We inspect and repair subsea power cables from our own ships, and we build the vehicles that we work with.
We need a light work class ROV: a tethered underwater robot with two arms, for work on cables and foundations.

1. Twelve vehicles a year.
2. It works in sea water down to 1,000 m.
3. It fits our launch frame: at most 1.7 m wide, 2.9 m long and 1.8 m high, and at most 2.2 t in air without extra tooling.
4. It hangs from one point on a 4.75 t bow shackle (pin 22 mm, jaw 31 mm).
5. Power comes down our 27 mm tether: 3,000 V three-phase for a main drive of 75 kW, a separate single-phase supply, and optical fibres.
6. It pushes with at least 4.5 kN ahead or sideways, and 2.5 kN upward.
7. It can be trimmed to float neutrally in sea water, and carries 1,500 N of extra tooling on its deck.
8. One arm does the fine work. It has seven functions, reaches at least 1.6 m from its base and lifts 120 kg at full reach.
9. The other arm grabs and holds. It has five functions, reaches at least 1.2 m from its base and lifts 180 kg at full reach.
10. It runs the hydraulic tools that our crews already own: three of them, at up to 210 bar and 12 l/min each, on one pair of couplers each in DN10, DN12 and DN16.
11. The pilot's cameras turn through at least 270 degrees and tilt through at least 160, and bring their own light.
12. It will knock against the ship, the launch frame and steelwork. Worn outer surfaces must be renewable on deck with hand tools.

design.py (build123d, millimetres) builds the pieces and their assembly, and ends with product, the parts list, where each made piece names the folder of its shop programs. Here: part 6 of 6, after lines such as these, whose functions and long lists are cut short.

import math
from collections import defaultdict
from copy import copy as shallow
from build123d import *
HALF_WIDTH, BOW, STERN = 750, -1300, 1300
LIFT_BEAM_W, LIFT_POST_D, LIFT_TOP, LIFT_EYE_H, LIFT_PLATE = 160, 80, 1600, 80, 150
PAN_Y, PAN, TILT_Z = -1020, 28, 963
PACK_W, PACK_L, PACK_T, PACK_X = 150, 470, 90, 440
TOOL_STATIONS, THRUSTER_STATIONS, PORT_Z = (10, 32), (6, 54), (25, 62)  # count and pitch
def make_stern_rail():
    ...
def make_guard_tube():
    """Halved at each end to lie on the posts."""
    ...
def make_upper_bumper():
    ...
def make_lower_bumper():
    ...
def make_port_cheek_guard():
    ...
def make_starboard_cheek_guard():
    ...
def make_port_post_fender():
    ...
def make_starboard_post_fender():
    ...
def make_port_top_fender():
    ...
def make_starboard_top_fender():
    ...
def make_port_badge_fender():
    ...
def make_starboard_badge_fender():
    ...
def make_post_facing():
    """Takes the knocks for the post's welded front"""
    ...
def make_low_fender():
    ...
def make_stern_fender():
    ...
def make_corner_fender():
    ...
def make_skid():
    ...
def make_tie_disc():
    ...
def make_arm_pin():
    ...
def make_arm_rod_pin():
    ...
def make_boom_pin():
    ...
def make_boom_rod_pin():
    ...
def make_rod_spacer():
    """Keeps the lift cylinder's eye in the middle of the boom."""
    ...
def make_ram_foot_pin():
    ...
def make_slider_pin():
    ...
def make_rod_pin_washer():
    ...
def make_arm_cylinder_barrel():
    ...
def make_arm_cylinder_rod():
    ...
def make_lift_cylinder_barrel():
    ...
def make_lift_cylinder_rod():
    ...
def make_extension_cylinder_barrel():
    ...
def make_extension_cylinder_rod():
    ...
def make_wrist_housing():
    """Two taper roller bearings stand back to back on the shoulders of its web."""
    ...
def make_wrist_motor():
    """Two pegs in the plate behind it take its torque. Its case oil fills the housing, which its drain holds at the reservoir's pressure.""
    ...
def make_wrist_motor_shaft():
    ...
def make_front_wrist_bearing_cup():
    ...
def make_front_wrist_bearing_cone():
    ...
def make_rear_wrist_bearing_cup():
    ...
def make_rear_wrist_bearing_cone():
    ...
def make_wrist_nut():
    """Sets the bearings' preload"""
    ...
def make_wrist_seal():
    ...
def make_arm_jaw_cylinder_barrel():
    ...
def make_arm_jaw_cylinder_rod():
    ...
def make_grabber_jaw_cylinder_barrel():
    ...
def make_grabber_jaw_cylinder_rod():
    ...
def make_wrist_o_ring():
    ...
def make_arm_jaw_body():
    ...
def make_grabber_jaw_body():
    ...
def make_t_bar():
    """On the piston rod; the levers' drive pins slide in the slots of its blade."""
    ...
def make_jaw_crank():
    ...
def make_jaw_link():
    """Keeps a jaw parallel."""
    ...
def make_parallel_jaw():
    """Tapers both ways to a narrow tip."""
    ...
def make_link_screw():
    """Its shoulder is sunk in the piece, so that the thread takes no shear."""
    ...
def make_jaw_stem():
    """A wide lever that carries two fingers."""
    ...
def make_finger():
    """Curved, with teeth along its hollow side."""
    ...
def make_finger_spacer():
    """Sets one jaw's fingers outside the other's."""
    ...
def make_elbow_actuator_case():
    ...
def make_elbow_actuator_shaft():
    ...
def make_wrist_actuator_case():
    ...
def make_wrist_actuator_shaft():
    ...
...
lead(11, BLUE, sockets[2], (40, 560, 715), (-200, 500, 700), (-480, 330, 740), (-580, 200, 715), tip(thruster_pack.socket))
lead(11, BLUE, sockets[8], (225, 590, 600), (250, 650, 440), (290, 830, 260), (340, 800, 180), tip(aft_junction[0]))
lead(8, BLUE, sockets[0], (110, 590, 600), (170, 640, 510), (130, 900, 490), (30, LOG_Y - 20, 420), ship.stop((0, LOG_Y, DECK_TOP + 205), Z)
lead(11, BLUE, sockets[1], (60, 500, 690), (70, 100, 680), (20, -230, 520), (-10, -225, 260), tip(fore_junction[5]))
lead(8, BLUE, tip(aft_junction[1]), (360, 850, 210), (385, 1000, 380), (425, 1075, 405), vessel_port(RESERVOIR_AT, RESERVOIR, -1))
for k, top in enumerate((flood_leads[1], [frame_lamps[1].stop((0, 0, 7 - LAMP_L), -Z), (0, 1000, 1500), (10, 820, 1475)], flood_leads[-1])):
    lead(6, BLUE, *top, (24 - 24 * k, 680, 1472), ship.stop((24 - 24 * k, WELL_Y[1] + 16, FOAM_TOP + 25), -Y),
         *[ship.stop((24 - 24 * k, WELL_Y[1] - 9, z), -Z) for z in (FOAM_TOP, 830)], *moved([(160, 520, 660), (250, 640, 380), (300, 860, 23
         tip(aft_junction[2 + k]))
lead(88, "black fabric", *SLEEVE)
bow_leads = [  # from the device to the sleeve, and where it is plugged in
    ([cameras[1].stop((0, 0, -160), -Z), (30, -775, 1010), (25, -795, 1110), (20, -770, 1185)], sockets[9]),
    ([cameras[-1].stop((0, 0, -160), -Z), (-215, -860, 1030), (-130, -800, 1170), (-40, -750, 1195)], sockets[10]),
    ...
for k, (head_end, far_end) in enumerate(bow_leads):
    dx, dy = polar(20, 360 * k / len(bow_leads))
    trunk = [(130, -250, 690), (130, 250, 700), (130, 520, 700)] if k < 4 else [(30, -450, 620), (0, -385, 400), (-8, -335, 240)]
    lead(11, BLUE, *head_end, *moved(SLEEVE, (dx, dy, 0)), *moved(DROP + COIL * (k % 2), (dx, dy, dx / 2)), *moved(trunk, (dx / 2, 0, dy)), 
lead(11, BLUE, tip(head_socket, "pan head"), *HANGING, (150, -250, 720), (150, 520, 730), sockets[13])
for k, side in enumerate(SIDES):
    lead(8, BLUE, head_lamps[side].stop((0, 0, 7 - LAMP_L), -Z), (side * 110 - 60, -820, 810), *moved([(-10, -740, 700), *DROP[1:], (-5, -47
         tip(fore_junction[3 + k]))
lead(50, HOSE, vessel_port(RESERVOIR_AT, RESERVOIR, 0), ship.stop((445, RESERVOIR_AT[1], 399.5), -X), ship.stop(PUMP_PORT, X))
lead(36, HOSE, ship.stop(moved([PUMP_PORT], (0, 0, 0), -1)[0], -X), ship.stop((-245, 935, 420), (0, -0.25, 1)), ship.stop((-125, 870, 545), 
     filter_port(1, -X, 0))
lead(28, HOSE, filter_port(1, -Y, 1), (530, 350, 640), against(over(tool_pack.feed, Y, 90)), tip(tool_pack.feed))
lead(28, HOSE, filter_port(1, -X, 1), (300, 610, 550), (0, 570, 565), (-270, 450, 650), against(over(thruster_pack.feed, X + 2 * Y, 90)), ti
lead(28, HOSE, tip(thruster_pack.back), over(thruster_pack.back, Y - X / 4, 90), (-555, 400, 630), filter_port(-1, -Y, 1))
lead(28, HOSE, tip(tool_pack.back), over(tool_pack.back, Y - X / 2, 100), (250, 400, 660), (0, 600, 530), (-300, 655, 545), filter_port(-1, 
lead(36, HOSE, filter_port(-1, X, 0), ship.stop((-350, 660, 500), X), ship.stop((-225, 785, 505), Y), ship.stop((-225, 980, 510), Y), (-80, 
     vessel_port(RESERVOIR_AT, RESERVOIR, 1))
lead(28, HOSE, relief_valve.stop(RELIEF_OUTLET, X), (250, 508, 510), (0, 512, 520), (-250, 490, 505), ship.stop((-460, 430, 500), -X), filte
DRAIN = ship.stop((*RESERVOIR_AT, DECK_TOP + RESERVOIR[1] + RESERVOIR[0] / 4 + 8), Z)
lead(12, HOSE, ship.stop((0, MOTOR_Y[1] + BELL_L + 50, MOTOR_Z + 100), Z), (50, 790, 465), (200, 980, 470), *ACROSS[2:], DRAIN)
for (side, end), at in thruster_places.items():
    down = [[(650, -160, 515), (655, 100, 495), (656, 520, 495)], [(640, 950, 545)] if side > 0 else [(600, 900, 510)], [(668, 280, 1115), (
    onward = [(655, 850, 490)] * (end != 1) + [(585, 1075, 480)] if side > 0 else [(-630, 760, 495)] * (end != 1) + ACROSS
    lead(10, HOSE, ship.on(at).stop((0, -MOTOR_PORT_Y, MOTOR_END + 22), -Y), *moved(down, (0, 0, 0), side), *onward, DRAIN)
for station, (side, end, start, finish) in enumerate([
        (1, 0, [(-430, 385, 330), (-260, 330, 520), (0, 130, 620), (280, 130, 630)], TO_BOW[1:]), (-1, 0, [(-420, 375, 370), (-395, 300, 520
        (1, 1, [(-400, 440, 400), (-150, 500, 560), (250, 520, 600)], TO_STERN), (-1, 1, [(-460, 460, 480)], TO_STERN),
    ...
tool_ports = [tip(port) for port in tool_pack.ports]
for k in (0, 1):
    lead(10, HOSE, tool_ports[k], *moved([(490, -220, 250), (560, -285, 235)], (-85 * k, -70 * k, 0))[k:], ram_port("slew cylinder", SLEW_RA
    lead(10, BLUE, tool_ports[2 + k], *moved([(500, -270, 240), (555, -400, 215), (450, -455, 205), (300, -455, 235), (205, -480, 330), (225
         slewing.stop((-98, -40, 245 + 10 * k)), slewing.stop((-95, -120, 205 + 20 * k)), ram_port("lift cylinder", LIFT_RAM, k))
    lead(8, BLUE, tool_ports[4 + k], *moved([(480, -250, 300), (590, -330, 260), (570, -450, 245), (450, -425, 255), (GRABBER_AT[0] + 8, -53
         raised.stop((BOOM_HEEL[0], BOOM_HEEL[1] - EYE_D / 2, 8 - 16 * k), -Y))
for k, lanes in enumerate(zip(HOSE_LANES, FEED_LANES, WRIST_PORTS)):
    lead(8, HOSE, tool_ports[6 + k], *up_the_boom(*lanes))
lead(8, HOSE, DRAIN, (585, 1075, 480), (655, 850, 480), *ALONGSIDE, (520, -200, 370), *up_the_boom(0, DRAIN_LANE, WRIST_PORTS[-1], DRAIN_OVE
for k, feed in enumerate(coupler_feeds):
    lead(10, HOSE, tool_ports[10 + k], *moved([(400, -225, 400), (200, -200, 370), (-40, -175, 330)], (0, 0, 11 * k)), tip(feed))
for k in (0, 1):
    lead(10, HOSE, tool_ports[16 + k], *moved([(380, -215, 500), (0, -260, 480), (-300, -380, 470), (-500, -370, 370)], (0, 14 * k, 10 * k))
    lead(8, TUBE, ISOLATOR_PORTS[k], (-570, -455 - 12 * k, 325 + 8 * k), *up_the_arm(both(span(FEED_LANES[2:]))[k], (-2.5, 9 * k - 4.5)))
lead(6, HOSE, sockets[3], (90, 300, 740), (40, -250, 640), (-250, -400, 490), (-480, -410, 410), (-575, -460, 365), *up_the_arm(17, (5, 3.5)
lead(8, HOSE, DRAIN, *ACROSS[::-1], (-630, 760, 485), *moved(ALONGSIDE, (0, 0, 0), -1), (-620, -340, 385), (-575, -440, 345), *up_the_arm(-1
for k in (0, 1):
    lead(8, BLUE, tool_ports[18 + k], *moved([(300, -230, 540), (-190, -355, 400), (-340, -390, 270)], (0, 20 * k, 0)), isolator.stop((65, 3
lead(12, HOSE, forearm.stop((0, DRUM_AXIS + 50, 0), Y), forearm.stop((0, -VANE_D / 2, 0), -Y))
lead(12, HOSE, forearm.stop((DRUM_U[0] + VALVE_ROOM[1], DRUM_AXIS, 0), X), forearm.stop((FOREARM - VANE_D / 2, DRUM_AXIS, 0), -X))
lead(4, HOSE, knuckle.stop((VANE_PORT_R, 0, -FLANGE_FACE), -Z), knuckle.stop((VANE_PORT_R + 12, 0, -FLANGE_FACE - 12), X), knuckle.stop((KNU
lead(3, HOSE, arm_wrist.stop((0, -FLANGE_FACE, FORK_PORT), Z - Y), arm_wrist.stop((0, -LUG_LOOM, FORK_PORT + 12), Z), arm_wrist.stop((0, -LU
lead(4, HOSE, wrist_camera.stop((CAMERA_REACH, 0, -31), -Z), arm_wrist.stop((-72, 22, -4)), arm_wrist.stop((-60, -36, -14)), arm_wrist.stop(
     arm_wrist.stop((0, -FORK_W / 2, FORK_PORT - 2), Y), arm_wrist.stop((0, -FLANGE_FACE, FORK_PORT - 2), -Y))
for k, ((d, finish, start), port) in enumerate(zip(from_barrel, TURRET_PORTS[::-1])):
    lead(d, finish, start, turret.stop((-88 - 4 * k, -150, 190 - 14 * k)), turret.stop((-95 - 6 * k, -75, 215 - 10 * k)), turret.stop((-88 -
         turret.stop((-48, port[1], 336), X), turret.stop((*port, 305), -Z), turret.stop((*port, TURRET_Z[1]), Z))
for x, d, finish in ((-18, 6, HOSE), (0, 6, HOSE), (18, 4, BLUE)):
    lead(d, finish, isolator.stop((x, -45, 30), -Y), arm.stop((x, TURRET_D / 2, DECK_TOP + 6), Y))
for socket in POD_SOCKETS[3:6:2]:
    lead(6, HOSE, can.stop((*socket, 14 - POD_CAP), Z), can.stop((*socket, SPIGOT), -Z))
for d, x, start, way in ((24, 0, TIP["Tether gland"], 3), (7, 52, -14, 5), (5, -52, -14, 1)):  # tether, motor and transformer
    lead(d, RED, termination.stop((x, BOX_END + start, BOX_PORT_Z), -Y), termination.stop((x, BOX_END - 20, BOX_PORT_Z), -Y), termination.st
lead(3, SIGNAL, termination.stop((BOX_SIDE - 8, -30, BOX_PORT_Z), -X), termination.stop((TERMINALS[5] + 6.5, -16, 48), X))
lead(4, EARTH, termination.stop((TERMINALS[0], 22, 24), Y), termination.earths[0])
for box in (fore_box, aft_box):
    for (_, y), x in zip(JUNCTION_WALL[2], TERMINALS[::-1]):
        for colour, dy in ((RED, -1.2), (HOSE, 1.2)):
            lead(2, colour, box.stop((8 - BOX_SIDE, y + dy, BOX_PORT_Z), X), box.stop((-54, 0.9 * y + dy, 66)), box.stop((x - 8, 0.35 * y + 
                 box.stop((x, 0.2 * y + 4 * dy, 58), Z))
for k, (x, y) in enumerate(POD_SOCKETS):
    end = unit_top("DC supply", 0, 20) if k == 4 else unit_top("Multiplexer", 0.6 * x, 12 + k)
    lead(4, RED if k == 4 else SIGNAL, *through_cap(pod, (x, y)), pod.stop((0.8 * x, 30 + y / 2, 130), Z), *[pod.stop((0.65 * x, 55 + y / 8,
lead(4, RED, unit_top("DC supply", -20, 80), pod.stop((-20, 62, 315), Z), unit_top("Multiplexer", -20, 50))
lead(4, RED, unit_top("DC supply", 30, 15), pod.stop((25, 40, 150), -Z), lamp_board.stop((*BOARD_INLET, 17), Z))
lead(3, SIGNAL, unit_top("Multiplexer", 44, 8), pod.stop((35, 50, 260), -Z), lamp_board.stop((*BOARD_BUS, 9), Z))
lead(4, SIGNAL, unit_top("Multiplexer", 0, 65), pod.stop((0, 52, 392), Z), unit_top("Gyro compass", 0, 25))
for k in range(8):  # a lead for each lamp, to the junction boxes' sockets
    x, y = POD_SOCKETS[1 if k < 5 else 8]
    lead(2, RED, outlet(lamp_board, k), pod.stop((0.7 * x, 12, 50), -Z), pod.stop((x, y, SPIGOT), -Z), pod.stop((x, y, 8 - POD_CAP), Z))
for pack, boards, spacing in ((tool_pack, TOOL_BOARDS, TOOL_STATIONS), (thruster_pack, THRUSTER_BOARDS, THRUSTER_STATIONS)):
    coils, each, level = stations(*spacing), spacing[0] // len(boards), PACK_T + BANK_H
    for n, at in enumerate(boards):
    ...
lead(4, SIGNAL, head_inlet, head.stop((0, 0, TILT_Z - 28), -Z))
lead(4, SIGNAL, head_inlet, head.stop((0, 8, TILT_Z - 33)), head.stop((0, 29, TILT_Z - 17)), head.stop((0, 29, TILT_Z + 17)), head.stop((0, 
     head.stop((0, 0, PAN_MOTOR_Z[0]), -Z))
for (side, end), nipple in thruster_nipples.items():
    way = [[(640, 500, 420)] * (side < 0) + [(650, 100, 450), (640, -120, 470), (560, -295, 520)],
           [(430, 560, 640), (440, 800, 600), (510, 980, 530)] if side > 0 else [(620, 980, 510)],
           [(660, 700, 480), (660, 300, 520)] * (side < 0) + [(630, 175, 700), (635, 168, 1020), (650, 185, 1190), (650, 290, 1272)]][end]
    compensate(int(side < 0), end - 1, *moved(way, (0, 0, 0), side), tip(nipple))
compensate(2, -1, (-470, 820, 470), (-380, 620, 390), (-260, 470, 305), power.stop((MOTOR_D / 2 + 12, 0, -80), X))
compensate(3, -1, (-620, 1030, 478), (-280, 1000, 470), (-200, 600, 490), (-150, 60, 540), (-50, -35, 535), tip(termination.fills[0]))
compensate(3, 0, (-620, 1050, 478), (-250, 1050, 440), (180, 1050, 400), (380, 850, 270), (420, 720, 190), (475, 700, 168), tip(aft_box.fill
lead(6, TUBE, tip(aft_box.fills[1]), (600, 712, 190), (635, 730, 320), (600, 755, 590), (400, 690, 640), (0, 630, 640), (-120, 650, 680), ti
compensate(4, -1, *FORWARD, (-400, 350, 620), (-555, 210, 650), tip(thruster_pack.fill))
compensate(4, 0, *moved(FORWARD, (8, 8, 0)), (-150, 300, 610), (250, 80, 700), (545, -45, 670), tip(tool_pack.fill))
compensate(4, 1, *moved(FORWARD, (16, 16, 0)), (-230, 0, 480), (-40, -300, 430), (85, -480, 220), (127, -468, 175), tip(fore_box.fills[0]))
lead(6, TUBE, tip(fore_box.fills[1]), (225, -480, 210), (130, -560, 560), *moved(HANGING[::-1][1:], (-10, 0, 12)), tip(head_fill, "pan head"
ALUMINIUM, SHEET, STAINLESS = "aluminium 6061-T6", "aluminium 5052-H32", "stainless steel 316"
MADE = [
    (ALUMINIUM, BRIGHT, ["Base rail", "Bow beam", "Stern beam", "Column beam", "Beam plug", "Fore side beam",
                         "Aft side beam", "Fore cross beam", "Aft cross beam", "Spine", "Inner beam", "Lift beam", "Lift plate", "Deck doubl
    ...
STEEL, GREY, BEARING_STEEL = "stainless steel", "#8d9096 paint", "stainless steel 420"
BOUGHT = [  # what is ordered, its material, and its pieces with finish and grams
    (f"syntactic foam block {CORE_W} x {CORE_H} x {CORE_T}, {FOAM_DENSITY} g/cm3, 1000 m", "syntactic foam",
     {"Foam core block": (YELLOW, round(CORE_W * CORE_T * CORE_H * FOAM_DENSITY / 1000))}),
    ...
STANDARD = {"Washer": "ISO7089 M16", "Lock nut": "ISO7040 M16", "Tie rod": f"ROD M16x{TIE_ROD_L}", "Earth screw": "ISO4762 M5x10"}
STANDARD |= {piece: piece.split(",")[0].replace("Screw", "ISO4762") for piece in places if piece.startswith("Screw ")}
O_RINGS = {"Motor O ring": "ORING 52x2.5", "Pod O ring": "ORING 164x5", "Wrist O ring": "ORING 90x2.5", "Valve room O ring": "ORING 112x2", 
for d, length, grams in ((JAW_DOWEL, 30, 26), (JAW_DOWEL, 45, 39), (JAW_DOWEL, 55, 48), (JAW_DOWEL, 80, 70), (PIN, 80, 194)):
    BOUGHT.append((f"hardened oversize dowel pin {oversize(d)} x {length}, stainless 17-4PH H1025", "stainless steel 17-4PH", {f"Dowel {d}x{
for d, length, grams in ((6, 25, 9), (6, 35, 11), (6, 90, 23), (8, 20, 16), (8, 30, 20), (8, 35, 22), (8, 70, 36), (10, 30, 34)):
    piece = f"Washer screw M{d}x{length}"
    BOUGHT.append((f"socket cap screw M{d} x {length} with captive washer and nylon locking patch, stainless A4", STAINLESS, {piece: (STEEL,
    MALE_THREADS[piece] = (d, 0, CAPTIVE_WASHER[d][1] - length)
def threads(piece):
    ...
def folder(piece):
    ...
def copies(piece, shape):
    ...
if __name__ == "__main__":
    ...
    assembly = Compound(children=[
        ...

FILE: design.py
        *copies("Tie rod", make_tie_rod()),  # Tie rod
        *copies("Tie disc", make_tie_disc()),  # Tie disc
        *copies("Stern rail", make_stern_rail()),  # Stern rail
        *copies("Port cheek guard", make_port_cheek_guard()),  # Port cheek guard
        *copies("Port post fender", make_port_post_fender()),  # Port post fender
        *copies("Port top fender", make_port_top_fender()),  # Port top fender
        *copies("Port badge fender", make_port_badge_fender()),  # Port badge fender
        *copies("Low fender", make_low_fender()),  # Low fender
        *copies("Corner fender", make_corner_fender()),  # Corner fender
        *copies("Guard tube", make_guard_tube()),  # Guard tube
        *copies("Skid", make_skid()),  # Skid
        *copies("Post facing", make_post_facing()),  # Post facing
        *copies("Starboard cheek guard", make_starboard_cheek_guard()),  # Starboard cheek guard
        *copies("Starboard post fender", make_starboard_post_fender()),  # Starboard post fender
        *copies("Starboard top fender", make_starboard_top_fender()),  # Starboard top fender
        *copies("Starboard badge fender", make_starboard_badge_fender()),  # Starboard badge fender
        *copies("Stern fender", make_stern_fender()),  # Stern fender
        *copies("Upper bumper", make_upper_bumper()),  # Upper bumper
        *copies("Lower bumper", make_lower_bumper()),  # Lower bumper
        *copies("Slew actuator foot", make_slew_actuator_foot()),  # Slew actuator foot
        *copies("Slew actuator case", make_slew_actuator_case()),  # Slew actuator case
        *copies("Arm turret", make_arm_turret()),  # Arm turret
        *copies("Turret lid", make_turret_lid()),  # Turret lid
        *copies("Upper arm back", make_upper_arm_back()),  # Upper arm back
        *copies("Port upper arm plate", make_port_upper_arm_plate()),  # Port upper arm plate
        *copies("Starboard upper arm plate", make_starboard_upper_arm_plate()),  # Starboard upper arm plate
        *copies("Hose clamp", make_hose_clamp()),  # Hose clamp
        *copies("Arm pin", make_arm_pin()),  # Arm pin
        *copies("Arm cylinder barrel", make_arm_cylinder_barrel()),  # Arm cylinder barrel
        *copies("Arm cylinder rod", make_arm_cylinder_rod()),  # Arm cylinder rod
        *copies("Arm rod pin", make_arm_rod_pin()),  # Arm rod pin
        *copies("Elbow housing", make_elbow_housing()),  # Elbow housing
        *copies("Elbow actuator case", make_elbow_actuator_case()),  # Elbow actuator case
        *copies("Elbow actuator shaft", make_elbow_actuator_shaft()),  # Elbow actuator shaft
        *copies("Forearm", make_forearm()),  # Forearm
        *copies("Wrist actuator case", make_wrist_actuator_case()),  # Wrist actuator case
        *copies("Wrist actuator shaft", make_wrist_actuator_shaft()),  # Wrist actuator shaft
        *copies("Forearm O ring", make_forearm_o_ring()),  # Forearm O ring
        *copies("Servo valve block", make_servo_valve_block()),  # Servo valve block
        *copies("Valve room O ring", make_valve_room_o_ring()),  # Valve room O ring
        *copies("Valve room lid", make_valve_room_lid()),  # Valve room lid
        *copies("Wrist knuckle", make_wrist_knuckle()),  # Wrist knuckle
        *copies("Wrist housing", make_wrist_housing()),  # Wrist housing
        *copies("Arm jaw cylinder barrel", make_arm_jaw_cylinder_barrel()),  # Arm jaw cylinder barrel
        *copies("Arm jaw cylinder rod", make_arm_jaw_cylinder_rod()),  # Arm jaw cylinder rod
        *copies("Front wrist bearing cup", make_front_wrist_bearing_cup()),  # Front wrist bearing cup
        *copies("Front wrist bearing cone", make_front_wrist_bearing_cone()),  # Front wrist bearing cone
        *copies("Rear wrist bearing cup", make_rear_wrist_bearing_cup()),  # Rear wrist bearing cup
        *copies("Rear wrist bearing cone", make_rear_wrist_bearing_cone()),  # Rear wrist bearing cone
        *copies("Wrist nut", make_wrist_nut()),  # Wrist nut
        *copies("Wrist seal", make_wrist_seal()),  # Wrist seal
        *copies("Wrist camera", make_wrist_camera()),  # Wrist camera
        *copies("Wrist motor", make_wrist_motor()),  # Wrist motor
        *copies("Wrist motor shaft", make_wrist_motor_shaft()),  # Wrist motor shaft
        *copies("Wrist O ring", make_wrist_o_ring()),  # Wrist O ring
        *copies("Arm jaw body", make_arm_jaw_body()),  # Arm jaw body
        *copies("Hand fork", make_hand_fork()),  # Hand fork
        *copies("T bar", make_t_bar()),  # T bar
        *copies("Jaw crank", make_jaw_crank()),  # Jaw crank
        *copies("Parallel jaw", make_parallel_jaw()),  # Parallel jaw
        *copies("Jaw link", make_jaw_link()),  # Jaw link
        *copies("Link screw", make_link_screw()),  # Link screw
        *copies("Wrist drive pin", make_wrist_drive_pin()),  # Wrist drive pin
        *copies("Pin keeper", make_pin_keeper()),  # Pin keeper
        *copies("Elbow drive pin", make_elbow_drive_pin()),  # Elbow drive pin
        *copies("Port boom plate", make_port_boom_plate()),  # Port boom plate
        *copies("Boom back bar", make_boom_back_bar()),  # Boom back bar
        *copies("Boom front bar", make_boom_front_bar()),  # Boom front bar
        *copies("Starboard boom plate", make_starboard_boom_plate()),  # Starboard boom plate
        *copies("Wear pad", make_wear_pad()),  # Wear pad
        *copies("Slider", make_slider()),  # Slider
        *copies("Slider end plate", make_slider_end_plate()),  # Slider end plate
        *copies("Grabber jaw cylinder barrel", make_grabber_jaw_cylinder_barrel()),  # Grabber jaw cylinder barrel
        *copies("Grabber jaw cylinder rod", make_grabber_jaw_cylinder_rod()),  # Grabber jaw cylinder rod
        *copies("Grabber jaw body", make_grabber_jaw_body()),  # Grabber jaw body
        *copies("Jaw stem", make_jaw_stem()),  # Jaw stem
        *copies("Finger", make_finger()),  # Finger
        *copies("Finger spacer", make_finger_spacer()),  # Finger spacer
        *copies("Extension cylinder barrel", make_extension_cylinder_barrel()),  # Extension cylinder barrel
        *copies("Extension cylinder rod", make_extension_cylinder_rod()),  # Extension cylinder rod
        *copies("Boom pin", make_boom_pin()),  # Boom pin
        *copies("Slider pin", make_slider_pin()),  # Slider pin
        *copies("Lift cylinder barrel", make_lift_cylinder_barrel()),  # Lift cylinder barrel
        *copies("Lift cylinder rod", make_lift_cylinder_rod()),  # Lift cylinder rod
        *copies("Ram foot pin", make_ram_foot_pin()),  # Ram foot pin
        *copies("Rod spacer", make_rod_spacer()),  # Rod spacer
        *copies("Boom rod pin", make_boom_rod_pin()),  # Boom rod pin
        *copies("Rod pin washer", make_rod_pin_washer()),  # Rod pin washer
        *copies("Bracket top", make_bracket_top()),  # Bracket top
        *copies("Bracket side", make_bracket_side()),  # Bracket side
        *copies("Bracket shelf", make_bracket_shelf()),  # Bracket shelf
        *copies("Lamp", make_lamp()),  # Lamp
        *copies("Lamp window", make_lamp_window()),  # Lamp window
        *copies("Depth sensor", make_depth_sensor()),  # Depth sensor
        *copies("Head housing", make_head_housing()),  # Head housing
        *copies("Pan gearmotor", make_pan_gearmotor()),  # Pan gearmotor
        *copies("Pan gearmotor shaft", make_pan_gearmotor_shaft()),  # Pan gearmotor shaft
        *copies("Tilt gearmotor", make_tilt_gearmotor()),  # Tilt gearmotor
        *copies("Tilt gearmotor shaft", make_tilt_gearmotor_shaft()),  # Tilt gearmotor shaft
        *copies("Head cap", make_head_cap()),  # Head cap
        *copies("Head bearing outer ring", make_head_bearing_outer_ring()),  # Head bearing outer ring
        *copies("Head bearing inner ring", make_head_bearing_inner_ring()),  # Head bearing inner ring
        *copies("Head gasket", make_head_gasket()),  # Head gasket
        *copies("Pan neck", make_pan_neck()),  # Pan neck
        *copies("Tilt arm", make_tilt_arm()),  # Tilt arm
        *copies("Zoom camera", make_zoom_camera()),  # Zoom camera
        *copies("Zoom camera window", make_zoom_camera_window()),  # Zoom camera window
        *copies("Low light camera", make_low_light_camera()),  # Low light camera
        *copies("Low light camera window", make_low_light_camera_window()),  # Low light camera window
        *copies("Sonar", make_sonar()),  # Sonar
        *copies("Lamp bracket", make_lamp_bracket()),  # Lamp bracket
        *copies("Flood lamp", make_flood_lamp()),  # Flood lamp
        *copies("Flood lamp window", make_flood_lamp_window()),  # Flood lamp window
        *copies("Dowel 12x30", dowel(12, 30)),  # Dowel 12x30
        *copies("Dowel 12x45", dowel(12, 45)),  # Dowel 12x45
        *copies("Dowel 12x55", dowel(12, 55)),  # Dowel 12x55
        *copies("Dowel 12x80", dowel(12, 80)),  # Dowel 12x80
        *copies("Dowel 20x80", dowel(20, 80)),  # Dowel 20x80
        *copies("Screw M3x6, thread lock", cap_screw(3, 6)),  # Screw M3x6, thread lock
        *copies("Screw M4x10", cap_screw(4, 10)),  # Screw M4x10
        *copies("Screw M4x10, thread lock", cap_screw(4, 10)),  # Screw M4x10, thread lock
        *copies("Screw M4x12", cap_screw(4, 12)),  # Screw M4x12
        *copies("Screw M5x12, thread lock", cap_screw(5, 12)),  # Screw M5x12, thread lock
        *copies("Screw M5x16", cap_screw(5, 16)),  # Screw M5x16
        *copies("Screw M5x16, thread lock", cap_screw(5, 16)),  # Screw M5x16, thread lock
        *copies("Screw M5x25", cap_screw(5, 25)),  # Screw M5x25
        *copies("Screw M5x65", cap_screw(5, 65)),  # Screw M5x65
        *copies("Screw M6x12, thread lock", cap_screw(6, 12)),  # Screw M6x12, thread lock
        *copies("Screw M6x16", cap_screw(6, 16)),  # Screw M6x16
        *copies("Screw M6x16, thread lock", cap_screw(6, 16)),  # Screw M6x16, thread lock
        *copies("Screw M6x20, thread lock", cap_screw(6, 20)),  # Screw M6x20, thread lock
        *copies("Screw M6x25", cap_screw(6, 25)),  # Screw M6x25
        *copies("Screw M6x40", cap_screw(6, 40)),  # Screw M6x40
        *copies("Screw M8x20", cap_screw(8, 20)),  # Screw M8x20
        *copies("Screw M8x20, thread lock", cap_screw(8, 20)),  # Screw M8x20, thread lock
        *copies("Screw M8x25", cap_screw(8, 25)),  # Screw M8x25
        *copies("Screw M8x35", cap_screw(8, 35)),  # Screw M8x35
        *copies("Screw M8x55", cap_screw(8, 55)),  # Screw M8x55
        *copies("Screw M10x20", cap_screw(10, 20)),  # Screw M10x20
        *copies("Screw M10x20, thread lock", cap_screw(10, 20)),  # Screw M10x20, thread lock
        *copies("Screw M10x25, thread lock", cap_screw(10, 25)),  # Screw M10x25, thread lock
        *copies("Screw M10x30", cap_screw(10, 30)),  # Screw M10x30
        *copies("Screw M10x35", cap_screw(10, 35)),  # Screw M10x35
        *copies("Screw M10x40", cap_screw(10, 40)),  # Screw M10x40
        *copies("Screw M10x45", cap_screw(10, 45)),  # Screw M10x45
        *copies("Screw M10x90", cap_screw(10, 90)),  # Screw M10x90
        *copies("Screw M10x110", cap_screw(10, 110)),  # Screw M10x110
        *copies("Screw M12x25", cap_screw(12, 25)),  # Screw M12x25
        *copies("Screw M12x25, thread lock", cap_screw(12, 25)),  # Screw M12x25, thread lock
        *copies("Screw M12x30", cap_screw(12, 30)),  # Screw M12x30
        *copies("Screw M12x35", cap_screw(12, 35)),  # Screw M12x35
        *copies("Screw M12x40", cap_screw(12, 40)),  # Screw M12x40
        *copies("Screw M12x45", cap_screw(12, 45)),  # Screw M12x45
        *copies("Screw M12x60", cap_screw(12, 60)),  # Screw M12x60
        *copies("Washer screw M6x25", washer_screw(6, 25)),  # Washer screw M6x25
        *copies("Washer screw M6x35", washer_screw(6, 35)),  # Washer screw M6x35
        *copies("Washer screw M6x90", washer_screw(6, 90)),  # Washer screw M6x90
        *copies("Washer screw M8x20", washer_screw(8, 20)),  # Washer screw M8x20
        *copies("Washer screw M8x30", washer_screw(8, 30)),  # Washer screw M8x30
        *copies("Washer screw M8x35", washer_screw(8, 35)),  # Washer screw M8x35
        *copies("Washer screw M8x70", washer_screw(8, 70)),  # Washer screw M8x70
        *copies("Washer screw M10x30", washer_screw(10, 30)),  # Washer screw M10x30
    ])

    pieces = {piece: {"folder": folder(piece), "material": material, "finish": finish} for material, finish, names in MADE for piece in names}
    pieces |= {piece: {"bought": name, "material": "acrylic" if finish == "clear" or piece.endswith("window") else material, "finish": finish, "grams": grams} | threads(piece)
               for name, material, parts in BOUGHT for piece, (finish, grams) in parts.items()}
    pieces |= {piece: {"bought": name, "material": STAINLESS, "finish": STEEL} for piece, name in STANDARD.items()}
    pieces |= {piece: {"bought": name, "material": "rubber NBR"} for piece, name in O_RINGS.items()}

    propellers = [joint["name"] for joint in joints if joint["name"].endswith("propeller")]
    unstow = {"camera pan": -PAN, "camera tilt": 25, "arm shoulder": 35, "arm elbow": 90, "grabber shoulder": 65, "grabber jaw": 14}
    reach = unstow | {"arm slew": 20, "arm wrist pitch": -35, "arm wrist yaw": 20, "arm jaw": 23, "arm wrist roll": 130,
                      "grabber slew": -12, "grabber extension": 250, "grabber wrist roll": 65, "camera pan": -45}
    grip = reach | {"grabber jaw": 0, "arm jaw": 0, "arm wrist roll": 310, "camera tilt": 40}
    x, z = COUPLERS[0]
    flows = [{"of": "hydraulic oil", "bar": 210, "in": listed(couplers.point(x, 85, z)), "out": listed(couplers.point(x, -130, z)), "bore": 4}]
    for pack, spacing in ((tool_pack, TOOL_STATIONS), (thruster_pack, THRUSTER_STATIONS)):  # from the feed to the farthest valve
        inlet, valve = pack.point(0, PACK_L + 70, PORT_Z[0]), pack.point(0, stations(*spacing)[0], PACK_T - 5)
        flows.append({"of": "hydraulic oil", "bar": 250, "in": listed(inlet), "out": listed(valve), "bore": 6})

    product = {
        "name": "Light work class ROV, an underwater robot with two arms",
        "yearly": 12,
        "pieces": pieces,
        "bodies": bodies,
        "joins": joins,
        "joints": joints,
        "loops": loops,
        "drives": drives,
        "tools": tools,
        "cables": cables,
        "order": ship.steps,
        "balances": True,
        "show": [{"light": True, "seconds": 0.5}, *[{"move": pose | {name: 720 * k for name in propellers}, "seconds": seconds}
                                                    for k, (pose, seconds) in enumerate(((unstow, 2), (reach, 2), (grip, 1.5)), 1)]],
        "carries": [{"on": [deck], "newtons": 1500}],
        "spec": {"grams": 2000000, "size": [2 * HALF_WIDTH, STERN - BOW, LIFT_TOP], "volts": 3000, "watts": 75000, "ip": 68, "depth_m": 1000, "use": "subsea, wet",
                 "flows": flows},
    }
